**Background**

We are a small firm that builds assistive-technology equipment to order, mostly for university laboratories and rehabilitation clinics. They need a motorised right hand and forearm of adult size, to try out muscle control before a patient gets a fitted prosthesis. It is not worn: it sits on a bench stand or on the customer's own robotic upper arm.

**Goals**

- Each finger and the thumb opens and closes on its own command, fully within 1 s.
- With the arm level, the hand holds a full half-litre bottle (0.6 kg) and still turns at the wrist, through at least 80 degrees.
- It survives a 50 N knock on the palm, and 6 N sideways on one fingertip.
- One switch cuts all motors.
- The price to the customer is under 2,500 euros, with bought parts and outside work under 500.

**Constraints**

- About 10 a year.
- At most 600 mm long over everything, 120 mm wide and deep at the forearm, and 1.2 kg without supply.
- Mount: a 12 mm square steel shaft between two cheeks 42 mm apart. Some upper arms bend the elbow by a rod on a 6 mm pin, 58 mm from the shaft, and read the angle from a gear centred on the shaft (module 1.25, 28 degree pressure angle).
- Supply: 6 V, 36 W in use, 12 A for moments, through an XT60 plug.
- Signals: a muscle sensor giving 0 to 5 V on a 3-pin M8 plug, and serial commands on a 4-pin M8 plug.
- The sensor touches skin and shares the supply's ground, so power comes from a battery or a supply to IEC 60601-1.
- Dry rooms, 10 to 30 °C. Grips last seconds, with rests between.

We have a small lathe and mill, a laser cutter, several kinds of 3D printer and an electronics bench. Suppliers do machining, sheet metal, castings, moulding, springs and circuit boards.

## Design

**What the bottle and the knock ask**

The bottle weighs 6 N. Shared by four fingers, that is 1.5 N each, and about 50 mm from the knuckle it asks 0.075 N m. The arm itself weighs about 10 N, some 0.18 m from the shaft. With the bottle 0.39 m out, the shaft must hold about 4 N m. The 50 N knock makes 19 N m there, briefly.

**Motors out of the hand**

Five separate digits need five motors. The palm is 16 mm thick, and a motor of useful torque is not. Small screw actuators would hold without power, but at 10 to 20 mm/s they need 1.5 to 3 s for the 31 mm of cord that a finger takes. The brief allows 1 s.

So standard 55 g hobby servos sit in the forearm and pull cords. They stall at 1 N m, and I count on a third of that. Industrial servos with current feedback would be kinder to the electronics, but the price aim rules them out.

Five servos end to end take 273 mm and bring the arm to about 675 mm. Side by side, 22 mm apart, they make the rounded forearm more than 120 mm wide. Both break the size limits. Two behind three, in staggered rows, take 117 mm of length and fit.

**Seventeen hinges on five pulleys**

Each finger has three hinges and the thumb two. The thumb's base folds too, by 60 degrees, and so do the palm pieces under the ring and little fingers, by 23 and 28 degrees. The hand then wraps round a bottle without a motor at every joint.

A return spring in each joint would use up closing force all the way. Instead, each pulley pulls one 0.8 mm braid to close its digit and pays out another that opens it. At a 10 mm radius the middle finger would need 177 degrees, nearly the whole of a servo's travel. At 12 mm it needs 148.

The rated pull is 0.33 N m / 12 mm = 28 N. The cords turn 245 to 395 degrees on their way, so at a friction of 0.1 only 50 to 65% arrives, at least 14 N. A half-bent knuckle gives the cord a lever of 7 to 8 mm, hence about 0.10 N m against the 0.075 needed. A straight middle fingertip presses with only 14 N x 5.6 / 95 = 0.8 N.

A closing digit takes up 3 to 8 mm less opening cord than the pulley pays out. A spring of 0.2 N/mm in each opening cord takes up the difference. Stretched 14 mm, it pulls 2.8 N on the straight digit.

The joint pins are 2.9 mm ABS filament, fast in 3.0 mm fork holes and free in 3.2 mm tongue holes. With a servo stalled, up to 54 N of cord pull reaches a joint: 4 MPa in double shear.

The ring and little pieces share one 8 mm steel bolt, set diagonally. Its end lies between the middle finger's two cord channels, whose inner edges are 4.6 mm from the palm's mid-plane. An M8 thread would leave 0.6 mm of wall and M6 leaves 1.6, so this one bolt is turned, with a stepped end.

**Rolling the wrist with ten cords through it**

A servo shaft on the wrist's axis would stand where the cords must pass. It stands 19.8 mm to the side instead, and an 11-tooth pinion drives a 20-tooth gear on a hollow hub. The cords gather in a 5.6 mm neck on the axis, so rolling hardly pulls them.

The wrist gets 1/3 x 20/11 x 0.9 = 0.545 N m rated. Five gripping cords press the hub's bearing with 139 N. On greased faces of 11.5 mm mean radius, at a friction of 0.15, that costs 0.24 N m, and I allow 0.29. A bottle 65 mm thick lies 41 mm off the axis, on the palm's 0.5 mm pad, and takes 0.25. The sum is 0.54, just under the rating, but the friction is a guess and the gears' side push on the hub isn't counted.

Each tooth sees 48 N at rated torque. Over 9.2 mm of face at module 1.25, with a form factor near 0.35, that is 12 MPa, and three times as much at stall. I take PLA as good for 18 MPa lasting and 45 once. Metal gears would last longer, but the hub would be a special machined piece, so the price aim keeps both gears as solid prints.

An M8 bolt clamps the hand to the wrist with 800 N. A grooved spacer between the lugs keeps the cords apart. Its 1.6 mm wall under the grooves carries about nine tenths of the clamp: 720 N / 50 mm² = 14 MPa.

**Fifty-six printed shapes, ten arms a year**

Moulds for 56 shapes make no sense at ten arms a year. Nylon powder prints would be stronger across the layers, but bought in they strain the parts budget. I choose PLA filament printing in our own shop.

That decides many shapes:
- The fingers' first and middle segments are split, and each half stands on the face that is glued.
- The palm lies flat on its back, with the cord channels printed in. Bolt and pin holes are printed too, then drilled or tapped to size.
- The forearm shell is four sections, each standing on its glued seam.
- The loaded trays, gears, wrist cap and elbow cap are solid.

The servo bed is PETG, because the servos run warm and PLA softens near 60 °C. For grip, the fingertip caps get a thin coat of clear liquid rubber, brushed on their palm side, and a pad of 0.5 mm rubber sheet, cut on our laser cutter, is glued on the palm. Caps of soft TPU would grip too, but they give way where the closing thumb meets a bent index finger, and let it jam deeper.

**One end for shaft, power and signals**

The elbow cap has a lug 40 mm wide, which fits between the cheeks. Two M6 set screws press the shaft against the far flat with 500 N each. That holds 1,000 N x 6 mm = 6 N m without play. The gear for the elbow's angle is a toothed sector on the lug. Switch, inlet and sockets stay within the lug's width, clear of the cheeks. The rod's pin goes through two ribs on the rear cover.

**Current and wires**

Six stalled servos would draw 12 A. The board measures each servo's current, so that the controller can ease a gripping one back to 0.7 A, or 4.2 A for all six. A resettable fuse for each servo backs this up. Four of the servo leads run under the bed to the board, which lies ahead of the finger servos. The serial link must be isolated, since the sensor shares the ground.

**Building and mending**

The elbow cap goes into the rear tray first, then the bed with its servos and board, already wired. Sleeve, wrist servo and pinion follow. The palm gets its rubber pad, and the hand is built on the loose wrist cap, with the cords threaded from the fingertips down. Then the cap is screwed on, the cords are tied at the pulleys and the springs hooked in. Fingertips and covers close it.

Three screws free the forearm cover for service, and the controller module unplugs. A new cord costs a fingertip cap, which is cut off and replaced.

**Check against the brief**

Two needs below, knock and skin contact, are missed: the model after this text has neither the thicker front tray nor the board's isolator. Both must be in before an arm goes to a customer.

- Separate digits: met in part. Each has its own servo, but not every order works. With the index finger bent, the closing thumb can meet its tip, so the program must order the moves, and customers must be asked whether one digit may wait for another.
- Closing in 1 s: 147 degrees at 350 degrees/s is 0.42 s unloaded. To be tested under load.
- Bottle: enough torque on paper when it lies in the grasp. Held upright, it hangs on friction. Four fingers press it with 4 x 0.10 N m / 50 mm = 8 N, and the palm presses back with as much. Bare PLA, at a friction of 0.3, would hold 4.8 N of the 6. Hence the palm's rubber pad and the coated fingertips: at 0.6 they hold up to 9.6 N, but less where bare PLA touches the bottle too. The pad is thin, as it moves the bottle further off the wrist's axis. To be tested.
- Wrist: 90 degrees against 80, met. Turning with the bottle isn't shown and is to be tested; if it sticks, the hub needs a rolling thrust bearing or the wrist a stronger servo. A dry bearing could take all the rated torque, so it must stay greased.
- 50 N knock: missed. The front tray beside its spigot may yield near 50 N, where I would like 1.5 x 50 N = 75 N. Its thicker wall has to be worked out for that load, and around the servo bed and board inside it, at the cost of some mass. With 2.2 mm under the heads of the cap screws, the sleeve would yield there from 66 N. So each head sits on a raised pad with 3 mm under it, which by the same estimate gives 66 x 3 / 2.2 = 90 N. To be tested. At the shaft the knock makes 19 N m, three times what the set screws hold without play. The lug's square hole takes the rest, and its stress has to be worked out.
- 6 N sideways on a fingertip: to be tested. The thin fork prongs bend across their layers.
- Switch: met. It cuts the supply to all six servos.
- Size: met. 519 mm long; the forearm is 106 wide over its screw heads and 109 deep over the ribs.
- Mass: 1.05 kg estimated without the thicker tray and the isolator, under 1.2. To be weighed with them.
- Mount: the shaft fits, and freshly tightened screws hold 6 N m without play, against 4. But PLA creeps under their nuts, and play returns once a third of the force is gone. A test has to show how often to retighten them. Its axis is only 7.5 mm behind the shell, so each customer's cheeks need checking. The sector's teeth and the rod's 58 mm are as asked, but the ribs' 7 mm holes need bushes for the 6 mm pin. The rod's pull, about 70 N and some 330 N in a knock, passes through the cover's three screws. To be tested.
- Supply: 4.2 A in steady grips is 25 W of the 36, provided the program limits the current. To be tested, as are the 12 A peaks, which for a moment exceed the rating of the 7.5 A main fuse. The switch has to stop the motors even then, and a 10 A rocker would be 2 A short. So it is a 16 A one, 15 mm wide in the 22 mm between lug and shell. It must be bought with that rating for DC, as many rockers of this size state only one for AC.
- Signals: met for the sensor, whose 0 to 5 V reaches an analogue input through a divider. Each plug has its socket, but the serial one can't be used before its isolator is in.
- Skin contact: missed. The customer provides a battery or a supply to the standard, but one wrong cable at the USB port or the serial socket would join the wearer to a mains computer. The USB port is therefore filled with epoxy, on spare modules too, and programs load through the serial socket. Behind that socket the board needs its own isolator to IEC 60601-1, with an isolated supply for its outer side, as the 4-pin plug brings none. Their place on the board and their distance from the sensor's wires have to be worked out. I claim no approval for the whole arm.
- Room and duty: vents and the PETG bed serve them. Temperatures are to be tested, above all at the wrist servo: its sleeve is PLA, and must become PETG if it gets too warm.
- Price: not costed. Before release, bought parts and outside work must be added up against 500 euros, and the whole against 2,500. Hobby servos, prints from our own shop and printed gears serve it.

Two weak spots stay open. Nothing slips to protect the wrist gears, so the wrist must not be left stalled: the program has to cut its current in time, or the hub needs a slipping clutch. The wrist bearing's 0.3 mm of end float over 26 mm lets the fingertips rock about 2.4 mm each way. If customers can't work with that, a shim must take up the float.

design.py (build123d, millimetres) builds the pieces and their assembly, and ends with product, the parts list, where each made piece names the folder of its shop programs. Its other words: bodies: what moves as one, the first standing still; joins: how the copies of a body hold; joints: a tree, each at 0 in the pose drawn; stops: copies that meet at the end of a range; couples: gears, screws, belts and cables; cables: drawn only; order: each copy with the way it comes from, and how far; show: about six seconds of the product at work; stands: false if it is held, hung or bolted down; mounted: what a wall, door or bench holds; carries: the load of its use; yearly: how many are made in a year; spec: the ratings, loads, sizes and flows of such a product; drives: what moves each axis; tools: tool points with their payload; harnesses: wires and cables with their ends, holds and runs, cut to length. Part 1 of 3:

FILE: design.py
"""Printed right hand and forearm: five tendon-driven digits and a geared wrist on six hobby servos."""

import math
from functools import cache
from typing import NamedTuple

from build123d import *


# ---- Stations along the arm, from the elbow end of its shell. The palm faces -y and the thumb lies at +x.
SEAM_Z = 115  # glued seam between the shell sections
SLEEVE_Z = 205  # forearm to wrist sleeve
CAP_Z = 260  # sleeve to wrist cap
CAP_H = 27
BOLT_Z = 304  # wrist bolt: the origin of the hand's pieces

# ---- Pose and travel, in degrees from the flat hand and from the middle of the wrist's travel
ROLL, ROLL_RANGE = -10, 45
# Each hinge from the palm outward: (open, closed). One stroke of a pulley takes all hinges of its digit from the flat hand to the fist.
FINGER_TRAVEL = [(0, 90), (0, 90), (0, 80)]
TRAVEL = {"Thumb": [(0, 60), (0, 70), (0, 80)], "Index": FINGER_TRAVEL, "Middle": FINGER_TRAVEL,
          "Ring": [(-3, 20), *FINGER_TRAVEL], "Little": [(-3, 25), *FINGER_TRAVEL]}
CURL = {"Thumb": 0.38, "Index": 0.75, "Middle": 0.25, "Ring": 0.23, "Little": 0}
FULL_CURL = {"Thumb": 1, "Index": 0.98, "Middle": 0.98, "Ring": 0.96, "Little": 0.93}  # here the fingertips reach the palm

# ---- Fits and screw holes
GAP = 0.3  # between printed faces that slide
PUSH = 0.2  # between printed faces that are pushed together or glued
LEAD_IN = 0.5
M3_CLEAR = 3.4
M6, M6_PITCH, M6_CORE, M6_CLEAR, M6_AF, M6_NUT_H = 6, 1, 5, 6.6, 10, 5.2
M8, M8_PITCH, M8_CORE, M8_CLOSE, M8_CLEAR, M8_HEAD = 8, 1.25, 6.8, 8.2, 8.4, 13.6
TAP_RUN = 1.9  # a tap goes so far past the bolt's tip, and the drill so far past the tap
PILOT = 2.3  # for 2.9 and 3 mm screws that cut their own thread
PIN_D, PIN_SEAT, PIN_FREE = 2.9, 3, 3.2  # "3 mm" filament; its holes in fork and tongue
TENDON_D = 0.8
FAR = 200  # length of cutters that pass right through


# ---- Digits. Along each segment z runs to the tip, +y is the back and the pins lie along x.
class Digit(NamedTuple):
    name: str
    knuckle: tuple  # x, z of the first pin in the open hand
    fan: float  # degrees from the arm's axis toward the thumb
    lengths: tuple  # pin to pin, then last pin to the tip cap
    tip: float  # length of the tip cap
    widths: tuple  # at each pin, then at the tip cap
    noses: tuple  # how far tongue and fork reach past each pin
    tongues: tuple  # width of each tongue


THUMB = Digit("Thumb", (56.5, 52.5), 52, (35, 14), 19, (20, 19, 19), (7, 7), (10, 10))
INDEX = Digit("Index", (33.5, 98), 5, (36, 23, 13), 16, (17, 15, 14, 13.5), (8.5, 6, 5.5), (9.5, 8, 7))
MIDDLE = Digit("Middle", (7.5, 100.5), 0, (38, 25, 14), 18, (18, 17, 15, 15), (9, 6.5, 5.5), (10, 9, 7.5))
RING = Digit("Ring", (-21.5, 94), -3, (34, 23, 13), 17, (17, 15, 14, 13.5), (7.5, 6, 5.5), (9.5, 8, 7))
LITTLE = Digit("Little", (-45, 82.5), -14, (29, 20, 12), 16, (15, 14, 13, 12.5), (6.5, 5.5, 5), (8, 7.5, 6.5))
FINGERS = (INDEX, MIDDLE, RING, LITTLE)
DIGITS = (THUMB, *FINGERS)
FULLNESS = 2.3  # of the digits' sections: 2 is an ellipse
HOLLOW_W, HOLLOW_H = 2.8, 9  # way for both tendons through a segment
KNUCKLE_BARREL, BARREL_SHARE = 5.2, 0.28  # radius round which the opening tendon runs at a knuckle, and at the other pins as a share of the width
BARREL_WAY = 1.6  # behind a barrel
BAND, BAND_W = 0.25, 2  # raised band round a segment's seam
THROAT = 3  # a fork's slot is so much deeper on the palm side
FIRST_SEAM, MIDDLE_SEAM = 0.55, 0.45  # where the halves are glued, as a share of the length
PAD = 1.2  # depth of the flat that takes a finger cover
FINGER_COVER_T = 2.8
KEY_W, KEY_H, KEY_ENDS = 6, 0.6, (-6, 2)  # raised key on that flat, which places the cover; its ends from the seam
THUMB_BELLY = 2.2  # the thumb's first segment swells so much in its middle
KNOT_Y, KNOT_HOLE = 3, 2  # under the tip cap
PIN_LENGTHS = sorted({width for digit in DIGITS for width in digit.widths[:-1]})  # cut flush with the forks

# ---- Palm, as x, z about the wrist bolt
PALM_T = 16
EYE_R, EYE_SETBACK = 7.1, 7.5  # eyes of the folding pieces, and the palm's face behind their bolt
DIAGONAL_AT, DIAGONAL_ANGLE = (-34.5, 25.5), 39  # hinge of the ring and little pieces
DIAGONAL_EAR, DIAGONAL_L, DIAGONAL_BOLT = 8, 60, 80
BOLT_END = DIAGONAL_BOLT - DIAGONAL_EAR - DIAGONAL_L  # that bolt's end is stepped down to M6, as it lies between the middle finger's two channels
BOLT_POINT, BOLT_RELIEF, BOLT_SLOT = 0.7, (2, 4.6), (1.5, 2)  # its chamfer; width and diameter of its thread relief; width and depth of its slot
THUMB_AT, THUMB_ANGLE = (27.5, 24.5), 5  # hinge of the thumb base
THUMB_SLOT, THUMB_HEAD_SEAT, THUMB_BOLT = 30.5, 8.5, 55
PALM_EDGE = 8.7  # from the thumb bolt to the palm's side
PALM_PAD_T = 0.5
PALM_PAD = [(-22, 12), (17, 12), (18, 59), (36, 59), (37, 80), (14, 80), (14, 66), (6, 57), (-22, 22.5)]  # clear of the hinges and of the closed middle fingertip
EYE_W = 5.5
PALM_BASE, WRIST_BOLT = 8, 65
WASHER_D, WASHER_T = 15, 1.6  # ISO 7092 M8, so that head and nut don't sink into the lugs
LUG_T, LUG_X = 7, 15.5  # wrist lugs; the clevis's inner faces lie at +-LUG_X
CHANNEL_D, MOUTH_D, CHANNEL_Y, CHANNEL_BEND = 2.2, 3, 5.7, 7  # tendon channels
EXIT_Y = 4.8  # at a knuckle they end deeper, under 2.1 mm of skin, as the closing tendon pulls outward there
CROSSING = 0.3  # slope at which they cross the hinge bolts, which eases the bends on both sides
MOUTH_X, MOUTH_PITCH = -3.5, 4.4  # five columns of three mouths in the palm's base
SPACER_D, SPACER_GROOVE = 13.2, 11.6  # the wall under the grooves carries the wrist bolt's clamping force
COVER_EDGE, COVER_CROWN = 1.8, 6.5  # back covers: thickness at the rim and in the middle
COVER_BLEND = 0.8  # radius round their rims
COVER_SEAM = 0.4  # each side of the diagonal hinge; the covers meet when the hand is fully open
COVER_SCREWS = {"Main": [(21, 78), (15, 16), (-22, 16)], "Ring": [(-20, 69)], "Little": [(-39.5, 53)], "Thumb": [(46, 36)]}  # 2 of wall or more to every channel

# ---- Skins: z, x from, x to, half depth, fullness, swelling over the wrist servo's ear
# Cap and sleeve are measured from the face between them, the forearm from the elbow.
CAP_ROWS = [(0, -32, 29, 27, 2.1, 0), (CAP_H, -31, 28, 25, 2.1, 0)]
SLEEVE_ROWS = [(SLEEVE_Z - CAP_Z, -33, 31, 28.5, 2.1, 0), (-37, -32, 29.5, 27, 2.1, 0.5), (-18, -32, 29, 27, 2.1, 3), (0, -32, 29, 27, 2.1, 6)]
FOREARM_ROWS = [(0, -45, 45, 46, 2.3, 0), (29, -49, 49, 49, 2.2, 0), (58, -51, 51, 50, 2.15, 0), (86, -50.5, 50, 49, 2.1, 0),  # below the seam
                (SEAM_Z, -47, 46.5, 45, 2.1, 0), (145, -42, 41, 39, 2.1, 0), (175, -37, 35.5, 33, 2.1, 0),
                *[(CAP_Z + row[0], *row[1:]) for row in SLEEVE_ROWS[:2]]]
WALL, RIM = 2.5, 5  # of sleeve and shell; at their rims and glued faces
LIP = WALL + GAP  # from the skin to a lip that goes inside the next piece

# ---- Wrist, from the sleeve's top face
CAP_WALL, CAP_ROOF = 3.5, 3
BLISTER_W, BLISTER_X, BLISTER_NOTCH = 25, -39, 5.5
CAP_SCREW_ANGLES, CAP_SCREW_Z = (-25, 75, 180), -5.5
CAP_PAD_R, CAP_PAD_H = 5, 0.8  # raised pads under these screws' heads, which leave 3 of the sleeve there
TAB_T, TAB_W, TAB_L, NUT_SEAT = 5.4, 12, 10.5, 4.6  # NUT_SEAT: from the skin to the nut
NUT_AF, NUT_H, SPOT = 5.5, 2.4, 0.3  # ISO 4032 M3; depth of the spot face under a screw's head
PINHOLE_D, PINHOLE_Z = 1.5, (-49, -27)  # two small holes in the sleeve's palm side
MODULE, PRESSURE_ANGLE, PINION_TEETH, GEAR_TEETH, BACKLASH = 1.25, 28, 11, 20, 0.2
PINION_SHIFT, PINION_ADDENDUM, DEDENDUM, ROOT_ROUND = 0.3, 0.9, 1.15, 0.3  # in modules; ROOT_ROUND: height of the fully rounded root
PINION_X = -19.8
PINION_Z, PINION_H = 12, 10.6
BOSS_D, BOSS_H, BOSS_SINK, PINION_SCREW = 6.8, 3.4, 0.2, 14  # the pinion's boss stands in a hole of the cap and takes its countersunk screw
ARM_L, ARM_W, ARM_T, ARM_TOP = 9.3, 6, 2.4, 17.6  # the wrist servo's horn: its arm as cut back, from the axis
GEAR_Z = 13.4  # the teeth mesh from here to the pinion's top, over 9.2
HUB_BORE, HUB_D, HUB_FLATS = 20, 19.8, 17  # reamed bore and hub; two flats drive the clevis, at 11 MPa with the servo stalled
FLAT_ROOM = 0.4  # across the flats, so that any two prints go together
CRUSH_R, CRUSH_Y, CRUSH_LEAD = 0.5, 3.6, 1.5  # two crush ribs on each of the clevis's flats take that room up
# The cap's roof runs greased between a collar above the gear's teeth and a ring under the clevis, both THRUST_D across. In a rated grip, at a
# friction of 0.15, the bearing takes 0.29 N m. A knock sets the clevis's flange down on the roof
THRUST_D, COLLAR_T, RING_T, END_FLOAT = 26, 0.8, 0.1, GAP
HUB_PITCH, HUB_ROWS, HUB_HOLE, HUB_PLATE = 3, (-3.2, 1.8), 2, 2
NECK_PITCH, NECK_ROWS, NECK_D, NECK_Z = 0.8, (-1.2, 0.4), 5.6, 12.9  # under the holes a funnel gathers the tendons in one neck on the axis, so that rolling hardly pulls them
RIDGE_L, RIDGE_Z = 10, 18.6  # blunt lower edge of the ridge in that funnel
BELL_D, BELL_H, BELL_BEND = 20, 8.8, 9  # the bell mouth under that neck
CLEVIS_Z, CLEVIS_D, CLEVIS_H, CLEVIS_FLAT, CLEVIS_FLANGE = CAP_H + RING_T, 46, 8.4, 17.5, 3
CLEVIS_SCREW_Z = 4.2  # this screw only keeps the clevis down on the hub's shoulders
GUIDE_Z, GUIDE_T, GUIDE_APRON = 10, 2.4, 6
SHOULDER_R, SHOULDER_Z = 6, 6.4  # the tendons leave their slots over a round shoulder
GUIDE_SCREW_Z = 10.6  # sunk, so that the heads clear the gear
GUIDE_X, GUIDE_Y, GUIDE_PITCH, GUIDE_SLOT = 1, -12.2, 2.4, (1.2, 2.4)  # the ten tendons in their row of slots
SEAT_X = 18  # far side of the post under the servo's inner ear

# ---- Forearm
SPLIT_Y = 3  # between the tray, on the back, and the cover, on the palm side
TRAY_SPIGOT, COVER_SPIGOT = 17, 3  # reach into the sleeve
TRAY_SPIGOT_T, COVER_SPIGOT_T = 4, 1.6
SIDE_SCREW_Z, SIDE_SCREW_ANGLES = 58, (-85, 85)
END_SCREW_Z, END_SCREW_ANGLE = 5, -40
RIB_X, RIB_T, RIB_Y, RIB_EYE = 6, 5, -59, (-52.5, 17)  # the two ribs that take the rod of an elbow drive
PANEL_Z, PANEL_T = 7, 2.4  # recessed face of the elbow cap
ELBOW_W, ELBOW_Y, ELBOW_H, ELBOW_RIB = 40, (-21, 13), 19, 6  # the lug by which the arm is mounted, and the rib from it to each side
ELBOW_SHAFT, ELBOW_Z = 12, -7.5  # it takes the shaft of an upper arm or a stand: square bar 12 to EN 10278
# Two M6 set screws in trapped nuts press the shaft against the far flat. At 0.6 N m each gives 500 N, so the arm has no play up to 6 N m
SET_SCREW_X, SET_SCREW_L, SET_NUT_Y = 11, 16, -13.5
SECTOR_TEETH, SECTOR_W = 42, 5  # of the whole wheel: a toothed sector on the lug turns the potentiometer of an upper arm
# Switch and sockets lie within the lug's width, clear of the shaft and of cheeks of any size: the switch on the palm side, the plugs on a box behind
SWITCH_AT = (-3.5, -33)  # its two tabs stand between the rear pulleys
INLET_AT, SENSOR_AT, LINK_AT = (0, 34.5), (-8.5, 21.5), (8.5, 21.5)
BOX_Y, BOX_Z, BOX_WALL, BOX_R = 42, -13, 3, 7.5
VENT_W, VENT_X = 4, (23, 29, 35)  # slots that let the servos' heat out
VENT_ROWS = [(-5, 20, VENT_X), (20, 10, VENT_X[:2])]  # y, length, places on each side

# ---- Servo bed, on which the finger servos' shafts point to -y
EAR_Y, FLOOR_Y, FLOOR_T = -6, 22, 3
FRONT_ROW, REAR_ROW = 103, 41  # z of the servos' middles
SERVO_SPOTS = {"Little": (-22, FRONT_ROW, -1), "Ring": (-14.5, REAR_ROW, -1), "Middle": (0, FRONT_ROW, 1),
               "Index": (14.5, REAR_ROW, -1), "Thumb": (22, FRONT_ROW, -1)}  # x, z, and the end that has the shaft
BED_START, BED_END = 13, 196
LEAD_SLOT = 5.2
TIE_Y, TIE_Z, SIDE_TIE_X, SIDE_TIE_Z = 17.5, 146, 36.5, 84  # cable ties on posts behind the board, and beside the servos
REAR_GUIDE_Z, REAR_GUIDE_T = 72, 6
FRONT_GUIDE_Z, FRONT_GUIDE_T = 133, 4
GUIDE_SINK, GUIDE_TOP = 1.4, -32.5  # the guides stand in rebates of the bed
HIGH_TENDON_Y, LOW_TENDON_Y = -29, -21.5  # the rear servos' tendons pass over the front pulleys, the outer ones under the cover's spigot
REAR_EYES = {"Ring": (-21, -7), "Index": (7, 21)}
FRONT_EYES = {"Little": (-25, -20), "Ring": (-14, -9), "Middle": (-8, 8), "Index": (9, 14), "Thumb": (20, 25)}
EYE_D = 2
FOOT_Y, FOOT_END, FOOT_SCREW_Z = -13, 143, 139
TENSIONER_T, TENSIONER_W, TENSIONER_END = 3, 54, 162
PULLEY_D, PULLEY_R, PULLEY_Z, PULLEY_H = 27, 12, 12, 8.6  # PULLEY_R: to the middle of the tendon; heights from the servo's ears
GROOVE_Z, PULLEY_GAP = 17.6, 5
HORN_D, HORN_HUB, HORN_Z, HORN_T, HORN_SCREW_R, HORN_SEAT = 20.4, 8.3, 16.6, 2, 7.2, 17.2
RING_PILOT = 1.7  # for 2.2 mm screws
BOLT_ARM = 6  # mean lever of a closing tendon about a palm bolt
# A closing digit draws 3 to 8 mm less of its opening tendon than the pulley pays out. A spring of 0.2 N/mm in that tendon takes this up,
# so that both tendons stay taut in the pulley's groove and the digit follows the servo both ways
SPRING_WIRE, SPRING_D, SPRING_COILS, SPRING_FREE, SPRING_L = 0.4, 4, 28, 18, 32
SPRING_START = 4  # from the front guide to the spring, with the digit straight

# ---- Controller board, in the bay ahead of the servos
BOARD_Y, BOARD_Z, BOARD_T = 14.4, 150, 1.6
BOARD_CORNERS = [(-33.5, 0), (33.5, 0), (22, 47), (-22, 47)]
BOARD_HOLES, BOARD_HOLE = [(-26.7, 11), (26.7, 11), (0, 42)], 3.2
HEADERS = {"Little": ("J1", -22, 5.5), "Ring": ("J2", -11, 5.5), "Middle": ("J3", 0, 5.5), "Index": ("J4", 11, 5.5), "Thumb": ("J5", 22, 5.5),
           "Wrist": ("J6", -11, 43.5), "Supply": ("J7", 18, 33.5), "Sensor": ("J8", -17, 38.2), "Link": ("J9", -15, 31.3)}
NANO_AT, NANO_L, NANO_W, NANO_H = (-1.3, 18), 43.2, 17.8, 11  # NANO_H: height of its pin headers in their sockets
HEADER_PITCH = 2.54

# ---- Standard 55 g hobby servo
SERVO_CL = 40.4  # case length
SERVO_W = 20  # case width
SERVO_EARS = 54.5  # length over the ears
SERVO_ET = 2.5  # ear thickness
SERVO_HX = 49.5  # pitch of the ear holes along the case
SERVO_HY = 10  # pitch of the ear holes across the case
SERVO_HOLE = 4.4  # ear hole
SERVO_UP = 10  # case top above the ears' underside
SERVO_DOWN = 26.7  # case bottom below the ears' underside
SERVO_AX = 10.1  # output's axis from the nearer end of the case
SERVO_BOSS = 13  # collar round the output, diameter
SERVO_BH = 1.6  # collar's height
SERVO_GEAR = 10  # second round cover beside the collar, diameter
SERVO_SPLINE = 5.9  # output spline's outer diameter
SERVO_TEETH = 25  # spline teeth
SERVO_SH = 3.8  # spline's height above the collar
SERVO_SCREW = 3  # horn screw's thread
SERVO_GROMMET, SERVO_LEAD_Z = 1.6, 4 - SERVO_DOWN  # where the lead leaves the case
SERVO_STALL, SERVO_SPEED = 1, 350  # N m and degrees a second at 6 V

# ---- Rocker switch 21 x 15
SWITCH_L = 21  # rim length, in front of the panel
SWITCH_W = 15  # rim width
SWITCH_RIM = 2  # rim thickness
SWITCH_CUT_L = 19.2  # cut-out length
SWITCH_CUT_W = 13  # cut-out width
SWITCH_PANEL_MIN = 0.8  # thinnest panel
SWITCH_PANEL_MAX = 2.5  # thickest panel
SWITCH_DEPTH = 12.5  # body depth behind the panel's front, without the tabs
SWITCH_TILT = 10  # tilt of the rocker to either side
SWITCH_TAB_W = 4.8  # width of the push-on tabs
SWITCH_TAB_L = 7.5  # length of the tabs
SWITCH_TABS = [[0, 0], [7, 0]]  # tabs' places, x and y

INLET_W, INLET_H, INLET_DEPTH, INLET_PINS = 16, 8.4, 12, 7.2
INLET_FLANGE, INLET_HOLES, INLET_CUP = (32, 11, 2), 25, 4
SOCKET_THREAD, SOCKET_DEPTH, SOCKET_AF, SOCKET_CUP, SOCKET_NUT = 10, 12, 12, 3, 2.5
SENSOR_PINS = {"1": (1.5, 0.85), "3": (-1.5, 0.85), "4": (0, -1.7)}
LINK_PINS = {"1": (1.7, 0.5), "2": (1.1, -1.4), "3": (-1.7, 0.5), "4": (-1.1, -1.4)}


# ================================================================ Shared features

LOW = (Align.CENTER, Align.CENTER, Align.MIN)
HIGH = (Align.CENTER, Align.CENTER, Align.MAX)
DIAGONAL = Pos(DIAGONAL_AT[0], 0, DIAGONAL_AT[1]) * Rot(0, DIAGONAL_ANGLE, 0)  # z along the bolt, +x into the palm
THUMB_HINGE = Pos(THUMB_AT[0], 0, THUMB_AT[1]) * Rot(0, THUMB_ANGLE, 0)  # z along the bolt, +x away from the palm


def point(frame, x=0, y=0, z=0):
    return (frame * Pos(x, y, z)).position


def way(frame, x=0, y=0, z=0):
    return point(frame, x, y, z) - point(frame)


def flat(frame, x, z):
    """A point of a frame that lies in the palm's plane, as x, z."""
    p = point(frame, x, 0, z)
    return p.X, p.Z


def facing(at, out):
    """A frame at a face, with z pointing out of it."""
    return Plane(origin=at, z_dir=out).location


def prism(plane, corners, start, end, mode=Mode.ADD):
    """A polygon on a plane, extruded from start to end along the plane's normal."""
    with BuildSketch(plane.offset(start)) as outline:
        Polygon(*corners, align=None)
    extrude(outline.sketch, amount=end - start, dir=plane.z_dir, mode=mode)


def block(x, y, z, mode=Mode.ADD, frame=Pos()):
    """A box between two values on each axis."""
    with Locations(frame * Pos(sum(x) / 2, sum(y) / 2, sum(z) / 2)):
        Box(abs(x[1] - x[0]), abs(y[1] - y[0]), abs(z[1] - z[0]), mode=mode)


def turned(profile, frame=Pos(), mode=Mode.ADD):
    """A polygon of (radius, z), revolved about the frame's z."""
    plane = Plane(frame)
    with BuildSketch(Plane(plane.origin, x_dir=plane.x_dir, z_dir=-plane.y_dir)) as outline:
        Polygon(*profile, align=None)
    revolve(outline.sketch, Axis(plane.origin, plane.z_dir), mode=mode)


def bore(frame, d, depth, lead=0, through=False):
    """A hole down from the frame's origin, with a lead-in at its mouth, or at both mouths if it goes through."""
    r = d / 2
    top = [(0, 0), (r + lead, 0), (r, -lead)] if lead else [(0, 0), (r, 0)]
    bottom = [(r, lead - depth), (r + lead, -depth)] if through else [(r, -depth)]
    turned([*top, *bottom, (0, -depth)], frame, Mode.SUBTRACT)


def oval_point(angle, z, x0, x1, depth, fullness, swelling=0, inset=0):
    """A point of a rounded section, at an angle from -y toward +x; a swelling draws the -x side out into a flat nose."""
    a, b = (x1 - x0) / 2 - inset, depth - inset
    u, v = math.sin(math.radians(angle)), -math.cos(math.radians(angle))
    r = (abs(u / a) ** fullness + abs(v / b) ** fullness) ** (-1 / fullness)
    x, y = r * u, r * v
    if swelling and x < 0:
        x = max(x - 1.5 * swelling * math.exp(-(y / 16) ** 4), -a - swelling)
    return Vector((x0 + x1) / 2 + x, y, z)


def oval(*row, inset=0, start=135):
    spots = [oval_point(start + 15 * k, *row, inset=inset) for k in range(24)]
    return Face(Wire([Edge.make_spline(spots, periodic=True, parameters=list(range(25)))]))


def skin(rows, inset=0, mode=Mode.ADD):
    loft([oval(*row, inset=inset) for row in rows], mode=mode)


def row_at(rows, z):
    """The section of a skin at any height."""
    k = min(max(sum(row[0] <= z for row in rows), 1), len(rows) - 1)
    share = (z - rows[k - 1][0]) / (rows[k][0] - rows[k - 1][0])
    return tuple(u + (v - u) * share for u, v in zip(rows[k - 1], rows[k]))


# ================================================================ Digits


def knuckle(digit):
    return Pos(digit.knuckle[0], 0, digit.knuckle[1]) * Rot(0, digit.fan, 0)


def back_of(digit):
    """Height of the flat on the back of a first segment."""
    return min(digit.widths[0] + 0.5, PALM_T + 1) / 2 - PAD


def digit_row(z, width, deeper=0.5, fullness=FULLNESS):
    return z, -width / 2, width / 2, (width + deeper) / 2, fullness


def cut_nose(digit, joint, z, out):
    """The end past a pin: square at the back, where it stops the straight finger, and cut away on the palm side."""
    reach, side = digit.noses[joint], digit.widths[joint]
    belly = min(reach, 0.37 * side)
    corners = [(side, reach), (0, reach), (-0.8 * belly, 0.45 * reach), (-belly, -reach - GAP),
               (-side, -reach - GAP - 1.5 * (side - belly)), (-side, reach + 3), (side, reach + 3)]
    with BuildSketch(Plane.YZ) as waste:
        Polygon(*[(y, z + out * s) for y, s in corners], align=None)
        fillet([v for v in waste.vertices() if -0.9 * belly < v.X < 1], 4)
    extrude(waste.sketch, amount=side, both=True, mode=Mode.SUBTRACT)


def cut_fork(digit, joint, z, out):
    cut_nose(digit, joint, z, out)
    floor, side, half = digit.noses[joint] + GAP, digit.widths[joint], digit.tongues[joint] / 2 + GAP
    slot = [(side, side), (side, -floor), (2, -floor), (-6, -floor - THROAT), (-side, -floor - THROAT), (-side, side)]
    prism(Plane.YZ, [(y, z + out * s) for y, s in slot], -half, half, Mode.SUBTRACT)
    mouth = [(-half + 1, floor - 1.8), (half - 1, floor - 1.8), (half + 1, floor + 0.2), (-half - 1, floor + 0.2)]
    prism(Plane.XZ, [(x, z + out * s) for x, s in mouth], -side, side, Mode.SUBTRACT)  # lead-in for the tongue
    bore(facing((side, 0, z), (1, 0, 0)), PIN_SEAT, 2 * side)


def barrel(digit, joint):
    return round(BARREL_SHARE * digit.widths[joint], 1) if joint else KNUCKLE_BARREL


def cut_barrel(frame, width, radius, y, z):
    """The groove for the tendons between a tongue's cheeks, which leaves a barrel round the pin; and the pin's hole."""
    plane = Plane(frame)
    with BuildSketch(Plane(plane.origin, x_dir=plane.y_dir, z_dir=plane.x_dir)) as groove:
        with Locations((sum(y) / 2, sum(z) / 2)):
            Rectangle(y[1] - y[0], z[1] - z[0])
        Circle(radius, mode=Mode.SUBTRACT)
    extrude(groove.sketch, amount=HOLLOW_W / 2, both=True, mode=Mode.SUBTRACT)
    bore(frame * facing((width / 2, 0, 0), (1, 0, 0)), PIN_FREE, width, GAP, through=True)


def cut_tongue(digit, joint):
    cut_nose(digit, joint, 0, -1)
    shoulder, side, width = digit.noses[joint] + GAP, digit.widths[joint], digit.tongues[joint]
    for hand in (-1, 1):
        block((hand * width / 2, hand * side), (-side, side), (-side, shoulder), Mode.SUBTRACT)
    radius = barrel(digit, joint)
    cut_barrel(Pos(), width, radius, (-side, radius + BARREL_WAY), (-side, shoulder))


def cut_hollow(start, end):
    block((-HOLLOW_W / 2, HOLLOW_W / 2), (-HOLLOW_H / 2, HOLLOW_H / 2), (start, end), Mode.SUBTRACT)


def cover_key(digit, play=0, mode=Mode.ADD):
    seam, back, half = round(digit.lengths[0] * FIRST_SEAM), back_of(digit), KEY_W / 2 + play
    block((-half, half), (back - 1, back + KEY_H + play), (seam + KEY_ENDS[0] - play, seam + KEY_ENDS[1] + play), mode)


@cache
def first_segment(digit):
    """A fork at each end; the origin is on the knuckle's pin."""
    length, (near, far), belly = digit.lengths[0], digit.widths[:2], THUMB_BELLY if digit is THUMB else 0.6
    with BuildPart() as segment:
        skin([digit_row(-digit.noses[0] - 1, near - 0.8, 0), digit_row(0, near, 0), digit_row(length / 2, (near + far) / 2 + belly, 1),
              digit_row(length, far), digit_row(length + digit.noses[1] + 1, far - 0.8)])
        if digit is not THUMB:
            seam = round(length * FIRST_SEAM)
            skin([digit_row(seam + end * BAND_W / 2, (near + far) / 2 + 0.5 + 2 * BAND, 1) for end in (-1, 1)])
            block((-near, near), (back_of(digit), near), (-near, length + near), Mode.SUBTRACT)
            cover_key(digit)
        cut_fork(digit, 0, 0, -1)
        cut_fork(digit, 1, length, 1)
        cut_hollow(0, length)
    return segment.part


@cache
def middle_segment(digit):
    """A tongue below and a fork above."""
    length, (near, far) = digit.lengths[1], digit.widths[1:3]
    with BuildPart() as segment:
        skin([digit_row(-digit.noses[1] - 1, near - 0.6, 0), digit_row(length * MIDDLE_SEAM, near), digit_row(length + digit.noses[2] + 1, far - 0.8)])
        skin([digit_row(z, near + 2 * BAND) for z in (digit.noses[1] + 2 * GAP, round(length * MIDDLE_SEAM) + BAND_W / 2)])
        cut_tongue(digit, 1)
        cut_fork(digit, 2, length, 1)
        cut_hollow(digit.noses[1], length)
    return segment.part


def half_of(segment, seam, side):
    """Finger segments are printed in two halves, each standing on the face that is glued."""
    with BuildPart() as half:
        add(segment)
        split(bisect_by=Plane.XY.offset(round(seam)), keep=side)
    return half.part


def first_half(digit, side):
    return half_of(first_segment(digit), digit.lengths[0] * FIRST_SEAM, side)


def middle_half(digit, side):
    return half_of(middle_segment(digit), digit.lengths[1] * MIDDLE_SEAM, side)


def end_segment(digit):
    """A tongue below, and on top the two holes over which the tendons are knotted."""
    joint, length = len(digit.noses) - 1, digit.lengths[-1]
    with BuildPart() as segment:
        skin([digit_row(-digit.noses[joint] - 1, digit.widths[joint]), digit_row(length, digit.widths[-1], 0, 2)])
        cut_tongue(digit, joint)
        cut_hollow(digit.noses[joint], length - 4)
        for y in (-KNOT_Y, KNOT_Y):
            bore(Pos(0, y, length), KNOT_HOLE, 5)
    return segment.part


def tip_cap(digit):
    """Hollow for the knots, with the flat of a nail on its back; the origin is on its rim."""
    r, length = digit.widths[-1] / 2, digit.tip
    with BuildPart() as cap:
        with BuildSketch(Plane.XZ):
            with BuildLine():
                Bezier((r, 0), (r, 0.6 * length), (0.8 * r, length), (0, length))
                Polyline((0, length), (0, 0), (r, 0))
            make_face()
        revolve(axis=Axis.Z)
        prism(Plane.YZ, [(r + 1, 0.15 * length), (0.88 * r, 0.3 * length), (0.42 * r, length), (r + 1, length)], -r, r, Mode.SUBTRACT)
        turned([(0, 0), (r - 2, 0), (r - 2, 3), (0, r + 3)], mode=Mode.SUBTRACT)
    return cap.part


def finger_cover(digit):
    """A crowned plate on the back of the first segment, which hides the knuckle."""
    half, back = digit.widths[0] / 2 - 0.7, back_of(digit)
    start, end = GAP - digit.noses[0], digit.lengths[0] - digit.noses[1] - 1
    with BuildPart() as cover:
        with BuildSketch(Plane.XY.offset(start)):
            with BuildLine():
                ThreePointArc((-half - 0.1, back + 0.9), (0, back + FINGER_COVER_T), (half + 0.1, back + 0.9))
                Polyline((half + 0.1, back + 0.9), (half + 0.1, back), (-half - 0.1, back), (-half - 0.1, back + 0.9))
            make_face()
        extrude(amount=end - start, dir=(0, 0, 1))
        with BuildSketch(Plane.XZ) as plan:
            Polygon((-half, start), (half, start), (half - 0.6, end), (0.6 - half, end), align=None)
            fillet(plan.vertices().group_by(Axis.Y)[-1], half - 1.5)
            fillet(plan.vertices().group_by(Axis.Y)[0], 1.5)
        extrude(amount=PALM_T, both=True, mode=Mode.INTERSECT)
        prism(Plane.YZ, [(back + 0.9, end + 0.1), (back + 4, end + 0.1), (back + 4, end - 16)], -half - 1, half + 1, Mode.SUBTRACT)
        cover_key(digit, PUSH, Mode.SUBTRACT)
    return cover.part


def joint_pin(length):
    with BuildPart() as pin:
        Cylinder(PIN_D / 2, length)
    return pin.part


def make_pin_13(): return joint_pin(13)
def make_pin_14(): return joint_pin(14)
def make_pin_15(): return joint_pin(15)
def make_pin_17(): return joint_pin(17)
def make_pin_18(): return joint_pin(18)
def make_pin_19(): return joint_pin(19)
def make_pin_20(): return joint_pin(20)


def make_thumb_first(): return first_segment(THUMB)
def make_thumb_end(): return end_segment(THUMB)
def make_thumb_tip(): return tip_cap(THUMB)


def make_index_first_lower(): return first_half(INDEX, Keep.BOTTOM)
def make_index_first_upper(): return first_half(INDEX, Keep.TOP)
def make_index_second_lower(): return middle_half(INDEX, Keep.BOTTOM)
def make_index_second_upper(): return middle_half(INDEX, Keep.TOP)
def make_index_end(): return end_segment(INDEX)
def make_index_tip(): return tip_cap(INDEX)
def make_index_finger_cover(): return finger_cover(INDEX)


def make_middle_first_lower(): return first_half(MIDDLE, Keep.BOTTOM)
def make_middle_first_upper(): return first_half(MIDDLE, Keep.TOP)
def make_middle_second_lower(): return middle_half(MIDDLE, Keep.BOTTOM)
def make_middle_second_upper(): return middle_half(MIDDLE, Keep.TOP)
def make_middle_end(): return end_segment(MIDDLE)
def make_middle_tip(): return tip_cap(MIDDLE)
def make_middle_finger_cover(): return finger_cover(MIDDLE)


def make_ring_first_lower(): return first_half(RING, Keep.BOTTOM)
def make_ring_first_upper(): return first_half(RING, Keep.TOP)
def make_ring_second_lower(): return middle_half(RING, Keep.BOTTOM)
def make_ring_second_upper(): return middle_half(RING, Keep.TOP)
def make_ring_end(): return end_segment(RING)
def make_ring_tip(): return tip_cap(RING)
def make_ring_finger_cover(): return finger_cover(RING)


def make_little_first_lower(): return first_half(LITTLE, Keep.BOTTOM)
def make_little_first_upper(): return first_half(LITTLE, Keep.TOP)
def make_little_second_lower(): return middle_half(LITTLE, Keep.BOTTOM)
def make_little_second_upper(): return middle_half(LITTLE, Keep.TOP)
def make_little_end(): return end_segment(LITTLE)
def make_little_tip(): return tip_cap(LITTLE)
def make_little_finger_cover(): return finger_cover(LITTLE)


# ================================================================ Palm

BACK = PALM_T / 2
FOLDS = {LITTLE: (GAP, DIAGONAL_L / 2 - GAP), RING: (DIAGONAL_L / 2, DIAGONAL_L - GAP), THUMB: (GAP, THUMB_SLOT - GAP)}  # along their bolts
HINGES = {LITTLE: DIAGONAL * Rot(0, 0, 180), RING: DIAGONAL * Rot(0, 0, 180), THUMB: THUMB_HINGE}  # +x points into the folding piece
PALM_EAR = DIAGONAL * facing((0, 0, -DIAGONAL_EAR), (0, 0, -1))
PALM_THREADS = [(DIAGONAL * facing((0, 0, DIAGONAL_L), (0, 0, -1)), BOLT_END + TAP_RUN, M6, M6_PITCH, M6_CORE, LEAD_IN),  # mouth, depth, size, pitch, core, lead-in
                (THUMB_HINGE * facing((0, 0, THUMB_SLOT), (0, 0, -1)), THUMB_BOLT - THUMB_HEAD_SEAT - THUMB_SLOT + TAP_RUN, M8, M8_PITCH, M8_CORE, 0.8)]
ACROSS = (LITTLE, RING, MIDDLE, INDEX, THUMB)  # the tendons keep this order from -x to +x


def mouth_x(digit):
    return MOUTH_X + (ACROSS.index(digit) - 2) * MOUTH_PITCH


def knuckle_face(digit, x=0, below=0):
    return flat(knuckle(digit), x, -digit.noses[0] - GAP - below)


def channel(corners, side, last_y):
    """side: -1 for the closing tendon, 1 for the opening one."""
    depths = [*[CHANNEL_Y] * (len(corners) - 1), last_y]
    return [Vector(x, side * y, z) for (x, z), y in zip(corners, depths)]


def palm_way(digit, side):
    """Corners of a digit's channel through the palm"""
    start = [(mouth_x(digit), PALM_BASE), (mouth_x(digit), PALM_BASE + 12)]
    if digit in FOLDS:
        middle = sum(FOLDS[digit]) / 2
        return channel([*start, *[flat(HINGES[digit], x, middle + CROSSING * x) for x in (-EYE_SETBACK - 4, -EYE_SETBACK)]], side, CHANNEL_Y)
    between = [(12.3, 67), (8.5, 86)] if digit is MIDDLE else [(17.5, 57), knuckle_face(digit, below=8)]
    return channel([*start, *between, knuckle_face(digit)], side, EXIT_Y)


def fold_way(digit, side):
    """Corners of a channel through a folding piece"""
    middle = sum(FOLDS[digit]) / 2
    return channel([*[flat(HINGES[digit], x, middle + CROSSING * x) for x in (0, 10)], knuckle_face(digit, below=6), knuckle_face(digit)], side, EXIT_Y)


def cut_channels(way_of, digit):
    for side in (-1, 1):
        spots = way_of(digit, side)
        spots[-1] += (spots[-1] - spots[-2]).normalized()
        with BuildLine() as path:
            FilletPolyline(*spots, radius=CHANNEL_BEND)
        with BuildSketch(Plane(spots[0], z_dir=spots[1] - spots[0])) as section:
            Circle(CHANNEL_D / 2)
        sweep(section.sketch, path.wire(), mode=Mode.SUBTRACT)


def add_knuckle(digit):
    """The round tongue on which a digit's first segment turns."""
    frame, width, root = knuckle(digit), digit.tongues[0], digit.noses[0] + GAP
    r = min(back_of(digit), root) - GAP
    plane = Plane(frame)
    with BuildSketch(Plane(plane.origin, x_dir=plane.y_dir, z_dir=plane.x_dir)) as cheek:
        Circle(r)
        Rectangle(2 * r, root, align=(Align.CENTER, Align.MAX))
    extrude(cheek.sketch, amount=width / 2, both=True)
    for hand in (-1, 1):  # lead-ins for the fork
        corner = [(hand * (width / 2 - 1.3), r + 0.5), (hand * (width / 2 + 0.5), r + 0.5), (hand * (width / 2 + 0.5), r - 1.3)]
        prism(Plane.XZ, [flat(frame, *spot) for spot in corner], -PALM_T, PALM_T, Mode.SUBTRACT)
    cut_barrel(frame, width, KNUCKLE_BARREL, (-PALM_T, PALM_T), (-root, root))


def slab(corners):
    """A piece of the palm's thickness with broken edges."""
    with BuildPart() as piece:
        prism(Plane.XZ, corners, -BACK, BACK)
        chamfer(piece.edges().filter_by(Plane.XZ), LEAD_IN)
    return piece.part


def cut_eyes(digit):
    """Rounds a folding piece about its bolt, and opens the window between its two eyes.
    On the palm side each eye has a flat heel, which lies against the palm when the fold is closed."""
    frame, (start, end) = HINGES[digit], FOLDS[digit]
    closed, inward = TRAVEL[digit.name][0][1], -1 if digit is THUMB else 1

    def at(angle, radius, along=0):
        spot = point(Rot(0, 0, angle), radius, -along)
        return spot.X, inward * spot.Y

    with BuildSketch(Plane(frame).offset(start - 1)) as corner:
        with BuildLine():
            back, front, heel = at(255, EYE_R), at(200 - closed, EYE_R), at(180 - closed, EYE_SETBACK, BACK)
            ThreePointArc(back, at(210, EYE_R), front)
            Polyline(front, at(180 - closed, EYE_SETBACK), heel, (-PALM_T, heel[1]), (-PALM_T, -inward * (BACK + 1)), (6, -inward * (BACK + 1)), back)
        make_face()
    extrude(corner.sketch, amount=end - start + 2, dir=way(frame, z=1), mode=Mode.SUBTRACT)
    window = [(-PALM_T, -PALM_T), (1.5, -PALM_T), (1.5, -7), (5, -3), (5, 3), (1.5, 7), (1.5, PALM_T), (-PALM_T, PALM_T)]
    prism(Plane(frame), window, start + EYE_W, end - EYE_W, Mode.SUBTRACT)
    for z, out in ((start, -1), (end, 1)):  # lead-ins for the palm's slot
        corner = [(-EYE_R - 1, z - 2 * out), (2 - EYE_R, z + out), (-EYE_R - 1, z + out)]
        prism(Plane.XZ, [flat(frame, *spot) for spot in corner], -PALM_T, PALM_T, Mode.SUBTRACT)
    bore(frame * Pos(0, 0, end), M8_CLOSE, end - start, LEAD_IN, through=True)


def cut_cover_pilots(cover):
    for x, z in COVER_SCREWS[cover]:
        bore(facing((x, BACK, z), (0, 1, 0)), PILOT, 11)


def make_palm():
    outer = -LUG_X - 2 * LUG_T
    corners = [(outer, PALM_BASE), (flat(THUMB_HINGE, PALM_EDGE, -16)[0], PALM_BASE),
               *[flat(THUMB_HINGE, x, z) for x, z in ((PALM_EDGE, 0), (-EYE_SETBACK, 0), (-EYE_SETBACK, THUMB_SLOT), (PALM_EDGE, THUMB_SLOT))],
               knuckle_face(INDEX, 9.3), knuckle_face(INDEX, -9.3), (21.5, 82.5), (17, 82.5), knuckle_face(MIDDLE, 9.5), knuckle_face(MIDDLE, -9.5),
               *[flat(DIAGONAL, x, z) for x, z in ((-6.8, DIAGONAL_L), (EYE_SETBACK, DIAGONAL_L), (EYE_SETBACK, 0), (-12, 0), (-12.5, -2), (-7.5, -DIAGONAL_EAR))],
               (outer, flat(DIAGONAL, 12.9, -DIAGONAL_EAR)[1])]
    with BuildPart() as palm:
        add(slab(corners))
        for x in (outer, LUG_X - LUG_T):  # wrist lugs
            with BuildSketch(Plane.YZ.offset(x)):
                Circle(BACK)
                Rectangle(PALM_T, PALM_BASE + 1, align=(Align.CENTER, Align.MIN))
            extrude(amount=LUG_T)
            bore(facing((x, 0, 0), (-1, 0, 0)), M8_CLEAR, LUG_T, LEAD_IN, through=True)
        for digit in DIGITS:
            cut_channels(palm_way, digit)
            for y in (-CHANNEL_Y, CHANNEL_Y):
                turned([(0, 0), (MOUTH_D / 2, 0), (0, 8)], Pos(mouth_x(digit), y, PALM_BASE), Mode.SUBTRACT)
            bore(facing((mouth_x(digit), 0, PALM_BASE), (0, 0, -1)), MOUTH_D, 10)  # spare row for fingertip sensors, which aren't fitted: left blind
        for digit in (INDEX, MIDDLE):
            add_knuckle(digit)
        bore(THUMB_HINGE, M8_CLEAR, THUMB_HEAD_SEAT, LEAD_IN, through=True)
        bore(THUMB_HINGE * Pos(0, 0, -THUMB_HEAD_SEAT), M8_HEAD, 12)
        bore(PALM_EAR, M8_CLOSE, DIAGONAL_EAR, LEAD_IN)
        for mouth, depth, _, _, core, lead in PALM_THREADS:
            bore(mouth, core, depth + TAP_RUN, lead)  # printed at the core size, which leaves the tap its stock
        cut_cover_pilots("Main")
    return palm.part


def make_palm_pad():
    """Cut from rubber sheet and glued on the palm's face."""
    with BuildPart() as pad:
        prism(Plane.XZ, PALM_PAD, BACK, BACK + PALM_PAD_T)
    return pad.part


def make_palm_bolt():
    """A headless screw from bright bar 8 h9: the four eyes and the tendons run on its plain shank.
    Its shoulder seats on the palm at 0.2 N m, with a drop of cyanoacrylate as thread lock."""
    (width, depth), (relief, neck) = BOLT_SLOT, BOLT_RELIEF
    with BuildPart() as bolt:
        Cylinder(M8 / 2, DIAGONAL_BOLT - BOLT_END, align=HIGH)
        chamfer(bolt.edges().group_by(Axis.Z)[0], GAP)
        with Locations((0, 0, -DIAGONAL_BOLT)):
            Cylinder(neck / 2, BOLT_END, align=LOW)
            Cylinder(M6 / 2, BOLT_END - relief, align=LOW)
        chamfer(bolt.edges().group_by(Axis.Z)[0], BOLT_POINT)
        chamfer(bolt.edges().group_by(Axis.Z)[-1], LEAD_IN)
        Box(2 * M8, width, depth, align=HIGH, mode=Mode.SUBTRACT)
    return bolt.part


def folding_piece(digit, corners):
    """corners: its outline from the upper eye round to the lower one."""
    start, end = FOLDS[digit]
    with BuildPart() as piece:
        add(slab([flat(HINGES[digit], -BACK, start), flat(HINGES[digit], -BACK, end), *corners]))
        if digit is THUMB:  # a round collar runs out into the first segment
            face = -digit.noses[0] - GAP
            loft([knuckle(digit) * oval(*digit_row(z, width, PALM_T - GAP - width, 3)) for z, width in ((face - 5, 22), (face, 21))])
            block((0, math.hypot(PALM_EDGE, BACK) + LEAD_IN), (-PALM_T, PALM_T), (end, end + 10), Mode.SUBTRACT, THUMB_HINGE)  # swings past the palm's edge
        cut_eyes(digit)
        cut_channels(fold_way, digit)
        add_knuckle(digit)
        cut_cover_pilots(digit.name)
    return piece.part


def make_little_palm():
    hinge, (start, end) = HINGES[LITTLE], FOLDS[LITTLE]
    return folding_piece(LITTLE, [flat(hinge, 23, end), knuckle_face(LITTLE, 7.3), knuckle_face(LITTLE, -7.3), flat(hinge, 12, start)])


def make_ring_palm():
    hinge, (start, end) = HINGES[RING], FOLDS[RING]
    return folding_piece(RING, [flat(hinge, 3.5, end), knuckle_face(RING, 8.8, 12.5), knuckle_face(RING, 8.8), knuckle_face(RING, -8.8),
                                knuckle_face(RING, -8.5, 17), flat(hinge, 8, start)])


def make_thumb_base():
    hinge, (start, end) = HINGES[THUMB], FOLDS[THUMB]
    return folding_piece(THUMB, [flat(hinge, 8, end), knuckle_face(THUMB, -10.5, 4), knuckle_face(THUMB, 11.5, 4), flat(hinge, 21, 6), flat(hinge, 8, start)])


# ---- Back covers: cut from one crowned skin, but the thumb's from its own
CROWN_ROWS = [(-12, -30, 32, 3), (20, -48, 40, 6), (55, -54, 44, COVER_CROWN), (95, -54, 46, 3.5)]  # z, x from, x to, thickness


def crown_section(z, x0, x1, thickness):
    rim = BACK + COVER_EDGE - 0.5
    with BuildSketch(Plane.XY.offset(z)) as section:
        with BuildLine():
            Bezier((x0, rim), (x0 + 15, rim + (BACK + thickness - rim) * 4 / 3), (x1 - 15, rim + (BACK + thickness - rim) * 4 / 3), (x1, rim))
            Polyline((x1, rim), (x1, BACK), (x0, BACK), (x0, rim))
        make_face()
    return section.sketch


@cache
def crown(cover):
    rows = [(5, 34, 68, 2.5), (32, 34, 68, 4), (60, 34, 68, 3)] if cover == "Thumb" else CROWN_ROWS
    with BuildPart() as body:
        loft([crown_section(*row) for row in rows])
    return body.part


def cover_screws(cover):
    """Countersunk heads lie just under the crown."""
    tops = [max(p.Y for p, _ in crown(cover).find_intersection_points(Axis((x, 0, z), (0, 1, 0)))) for x, z in COVER_SCREWS[cover]]
    return [facing((x, round(top - LEAD_IN, 1), z), (0, 1, 0)) for (x, z), top in zip(COVER_SCREWS[cover], tops)]


def back_cover(name, corners, radius=1):
    with BuildPart() as cover:
        add(crown(name))
        with BuildSketch(Plane.XZ) as plan:
            Polygon(*corners, align=None)
            fillet(plan.vertices(), radius)
        extrude(amount=2 * PALM_T, both=True, mode=Mode.INTERSECT)
        fillet(cover.faces().filter_by(GeomType.BSPLINE).sort_by(SortBy.AREA)[-1].edges(), COVER_BLEND)
        for seat in cover_screws(name):
            turned([(0, 3), (3.2, 3), (3.2, 0.2), (M3_CLEAR / 2, -1.3), (M3_CLEAR / 2, -10), (0, -10)], seat, Mode.SUBTRACT)
    return cover.part


def make_main_cover():
    return back_cover("Main", [(-23, -5), (0, -7), (25, -5), flat(THUMB_HINGE, PALM_EDGE, -14), flat(THUMB_HINGE, PALM_EDGE + 0.7, 25), knuckle_face(INDEX, 10, GAP),
                               knuckle_face(MIDDLE, 10, GAP), knuckle_face(MIDDLE, -12, GAP), flat(DIAGONAL, -10, DIAGONAL_L + PUSH),
                               flat(DIAGONAL, COVER_SEAM, DIAGONAL_L + PUSH), flat(DIAGONAL, COVER_SEAM, -DIAGONAL_EAR)])


def make_ring_cover():
    hinge, (start, end) = HINGES[RING], FOLDS[RING]
    return back_cover("Ring", [flat(hinge, COVER_SEAM, start), flat(hinge, COVER_SEAM, end), flat(hinge, 10.5, end), knuckle_face(RING, 14, GAP),
                               knuckle_face(RING, -10, GAP), knuckle_face(RING, -10, 17), flat(hinge, 12, start)])

def make_little_cover():
    hinge, (start, end) = HINGES[LITTLE], FOLDS[LITTLE]
    return back_cover("Little", [flat(hinge, COVER_SEAM, start), flat(hinge, COVER_SEAM, end), flat(hinge, 22.5, end), knuckle_face(LITTLE, 8, GAP),
                                 knuckle_face(LITTLE, -7.5, GAP), flat(hinge, 12, start)])


def make_thumb_cover():
    return back_cover("Thumb", [flat(THUMB_HINGE, PALM_EDGE + 1.5, -12), flat(THUMB_HINGE, PALM_EDGE + 7, -10), knuckle_face(THUMB, 13, GAP),
                                flat(THUMB_HINGE, PALM_EDGE + 1.5, 34)], 3)


# ================================================================ Wrist

WRIST_SERVO = Pos(PINION_X, 0, 0) * Rot(0, 0, 180)
SERVO_MID = SERVO_AX - SERVO_CL / 2
EAR_HOLES = [(SERVO_MID + end * SERVO_HX / 2, side * SERVO_HY / 2) for end in (1, -1) for side in (-1, 1)]  # the shaft's end first


def on_skin(rows, z, angle):
    """A frame on a skin, with z pointing out and x round it."""
    turn = Rot(0, 0, angle)
    return Plane(oval_point(angle, *row_at(rows, z)), x_dir=way(turn, x=1), z_dir=way(turn, y=-1)).location


CAP_SCREWS = [on_skin(SLEEVE_ROWS, CAP_SCREW_Z, angle) for angle in CAP_SCREW_ANGLES]
PINHOLES = [on_skin(SLEEVE_ROWS, z, 0) * Pos(0, 0, LEAD_IN) for z in PINHOLE_Z]


def cut_screw_seat(frame):
    """Spot face and clearance hole through a wall."""
    turned([(0, 2), (3.1, 2), (3.1, -SPOT), (M3_CLEAR / 2, -SPOT), (M3_CLEAR / 2, -RIM - 1), (0, -RIM - 1)], frame, Mode.SUBTRACT)


def tube_of(row, steps, mode=Mode.ADD):
    """One section, drawn in by different amounts at different heights: steps of (z, inset)."""
    loft([oval(z, *row[1:], inset=inset) for z, inset in steps], ruled=True, mode=mode)


def make_wrist_sleeve():
    window = PINION_X - SERVO_AX - 0.25, PINION_X - SERVO_AX + SERVO_CL + 0.25  # 40.9 x 20.5 for a standard servo
    with BuildPart() as room:
        skin(SLEEVE_ROWS, WALL)
        block((-FAR, window[0] + 1), (-FAR, FAR), (-12, 1), Mode.SUBTRACT)  # under the outer ear
        block((window[1] - 1, SEAT_X), (-SERVO_W / 2, FAR), (-20, 1), Mode.SUBTRACT)  # post under the inner ear
        block((SEAT_X - 1, FAR), (-2, 2), (-20, -TAB_L - 1.5), Mode.SUBTRACT)  # rib from the post to the wall
    with BuildPart() as sleeve:
        skin(SLEEVE_ROWS)
        add(room.part, mode=Mode.SUBTRACT)
        block(window, (-SERVO_W / 2 - 0.25, SERVO_W / 2 + 0.25), (-SERVO_DOWN - 1, 1), Mode.SUBTRACT)
        prism(Plane.XZ, [(window[0] - 2, 1), (window[0] - 2, -SERVO_DOWN), (window[0] + 1, -SERVO_DOWN - 16), (window[0] + 1, 1)],
              -LEAD_SLOT / 2, LEAD_SLOT / 2, Mode.SUBTRACT)  # groove for the servo's lead
        for x, y in EAR_HOLES:
            bore(WRIST_SERVO * Pos(x, y), PILOT, 8 if x > 0 else 11, GAP)
        for seat in CAP_SCREWS:
            turned([(0, -2), (CAP_PAD_R, -2), (CAP_PAD_R, CAP_PAD_H - GAP), (CAP_PAD_R - GAP, CAP_PAD_H), (0, CAP_PAD_H)], seat)
            cut_screw_seat(seat * Pos(0, 0, CAP_PAD_H))
        for mouth in PINHOLES:
            bore(mouth, PINHOLE_D, RIM)
    return sleeve.part


def make_wrist_cap():
    rim, ceiling = CAP_ROWS[0], CAP_H - CAP_ROOF
    with BuildPart() as lip:  # locates the cap in the sleeve; three tabs carry the nuts
        tube_of(rim, [(-4, 0), (6, 0)])
        tube_of(rim, [(-5, RIM), (3, RIM), (7, 1)], Mode.SUBTRACT)
        block((-FAR, -22), (-FAR, FAR), (-5, 7), Mode.SUBTRACT)
        block((SEAT_X - 9, SEAT_X + 1), (0, FAR), (-5, 0), Mode.SUBTRACT)
        for seat in CAP_SCREWS:
            block((TAB_W / 2, TAB_W / 2 + 8), (0, -CAP_SCREW_Z), (-14, 0), Mode.SUBTRACT, seat)  # a gap beside each tab lets its nut in
            side = Plane(seat.position, x_dir=way(seat, y=1), z_dir=way(seat, x=1))
            foot, head = -TAB_L - CAP_SCREW_Z, 3 - CAP_SCREW_Z
            prism(side, [(foot, -LIP - 1), (foot + 2, 1 - LIP), (head + TAB_T + 1, 1 - LIP), (head, -LIP - TAB_T), (foot, -LIP - TAB_T)], -TAB_W / 2, TAB_W / 2)
        tube_of(rim, [(-TAB_L - 1, WALL + 0.1), (12, WALL + 0.1)], Mode.INTERSECT)
    with BuildPart() as cap:
        skin(CAP_ROWS)
        prism(Plane.XZ, [(-20, 0), (-30, 0), (BLISTER_X, BLISTER_NOTCH), (-29, CAP_H), (-20, CAP_H)], -BLISTER_W / 2, BLISTER_W / 2)
        bore(facing((PINION_X, 0, ceiling), (0, 0, -1)), BOSS_D + 2 * GAP, CAP_ROOF, GAP)  # for the pinion's boss
        bore(facing((0, 0, ceiling), (0, 0, -1)), HUB_BORE, CAP_ROOF, GAP)  # plain bearing, greased
        skin([row_at(CAP_ROWS, -1), row_at(CAP_ROWS, ceiling)], CAP_WALL, Mode.SUBTRACT)
        prism(Plane.XZ, [(-19, -1), (BLISTER_X - 1, -1), (BLISTER_X - 1, BLISTER_NOTCH - GAP), (BLISTER_X + 2, BLISTER_NOTCH - GAP), (-27.5, ceiling), (-19, ceiling)],
              2 - BLISTER_W / 2, BLISTER_W / 2 - 2, Mode.SUBTRACT)  # room for the servo's outer ear
        bore(Pos(PINION_X, 0, ceiling), MODULE * (PINION_TEETH + 4), 12)
        add(lip.part)
        for seat in CAP_SCREWS:
            bore(seat, M3_CLEAR, 10)
            with BuildSketch(Plane(seat).offset(-NUT_SEAT)):  # the nut slides in from the side, and the wall behind it takes the screw's push
                RegularPolygon((NUT_AF + PUSH) / 2, 6, major_radius=False)
                Rectangle(TAB_W / 2 + 0.1, NUT_AF + PUSH, align=(Align.MIN, Align.CENTER))
            extrude(amount=-NUT_H - PUSH, mode=Mode.SUBTRACT)
    return cap.part


def gear_outline(teeth, shift=0, addendum=1, turn=0):
    """Pointed involute teeth on broad, fully rounded roots, with one tooth centred on the direction turn."""
    pressure, pitch = math.radians(PRESSURE_ANGLE), MODULE * teeth / 2
    base, tip, root = pitch * math.cos(pressure), pitch + MODULE * (addendum + shift), pitch - MODULE * (DEDENDUM - shift)
    half = (MODULE * (math.pi / 2 + 2 * shift * math.tan(pressure)) - BACKLASH / 2) / (2 * pitch) + math.tan(pressure) - pressure
    foot = root + MODULE * ROOT_ROUND

    def flank(tooth, side, r):
        roll = math.acos(min(base / r, 1))
        angle = math.radians(turn) + 2 * math.pi * tooth / teeth + side * (half - math.tan(roll) + roll)
        return r * math.cos(angle), r * math.sin(angle)

    with BuildSketch() as outline:
        with BuildLine():
            for k in range(teeth):
                for side in (-1, 1):
                    Spline(*[flank(k, side, foot + (tip - foot) * share) for share in (0, 0.1, 0.3, 0.6, 1)])
                Line(flank(k, -1, tip), flank(k, 1, tip))
                ThreePointArc(flank(k, 1, foot), flank(k + 0.5, 0, root), flank(k + 1, -1, foot))
        make_face()
    return outline.sketch


PINION_SCREW_Z = PINION_H + BOSS_H - BOSS_SINK


def make_pinion():
    """Sits over the servo's horn, whose arm drives it by a slot on the side that never comes into mesh: 11 MPa with the servo stalled.
    The teeth, which stand on a flange, then bear 37 MPa in their root fillets, and a third of that at rated torque."""
    seat = ARM_TOP - PINION_Z
    with BuildPart() as pinion:
        Cylinder(ARM_L, GEAR_Z - GAP - PINION_Z, align=LOW)
        extrude(gear_outline(PINION_TEETH, PINION_SHIFT, PINION_ADDENDUM), amount=PINION_H, dir=(0, 0, 1))
        with BuildSketch():  # cheeks and roof of the slot fill three tooth gaps
            with BuildLine():
                rim = CenterArc((0, 0), ARM_L, 180 - 1.5 * 360 / PINION_TEETH, 3 * 360 / PINION_TEETH)
                Polyline(rim @ 1, (0, 0), rim @ 0)
            make_face()
        extrude(amount=seat + 1.4)
        Cylinder(BOSS_D / 2, PINION_H + BOSS_H, align=LOW)
        bore(facing((0, 0, 0), (0, 0, -1)), HORN_HUB + PUSH / 2, seat, GAP)
        block((-FAR, 0), (-(ARM_W + PUSH / 2) / 2, (ARM_W + PUSH / 2) / 2), (0, seat), Mode.SUBTRACT)
        prism(Plane.YZ, [(-ARM_W / 2 - LEAD_IN, 0), (ARM_W / 2 + LEAD_IN, 0), (0, ARM_W / 2 + LEAD_IN)], -FAR, 0, Mode.SUBTRACT)  # lead-in for the arm
        turned([(0, BOSS_SINK), (2.75, BOSS_SINK), (2.75, -0.4), (M3_CLEAR / 2, -1.45), (M3_CLEAR / 2, -PINION_H), (0, -PINION_H)], Pos(0, 0, PINION_SCREW_Z), Mode.SUBTRACT)
    return pinion.part


COLLAR_TOP = CAP_H - CAP_ROOF - END_FLOAT - GEAR_Z
HUB_TOP = CLEVIS_Z + CLEVIS_H - GEAR_Z


def hub_way(digit, line):
    """A tendon's place in the hub's neck, and the upper end of its own hole."""
    column = ACROSS.index(digit) - 2
    return Vector(column * NECK_PITCH, NECK_ROWS[line], NECK_Z), Vector(column * HUB_PITCH, HUB_ROWS[line], HUB_TOP)
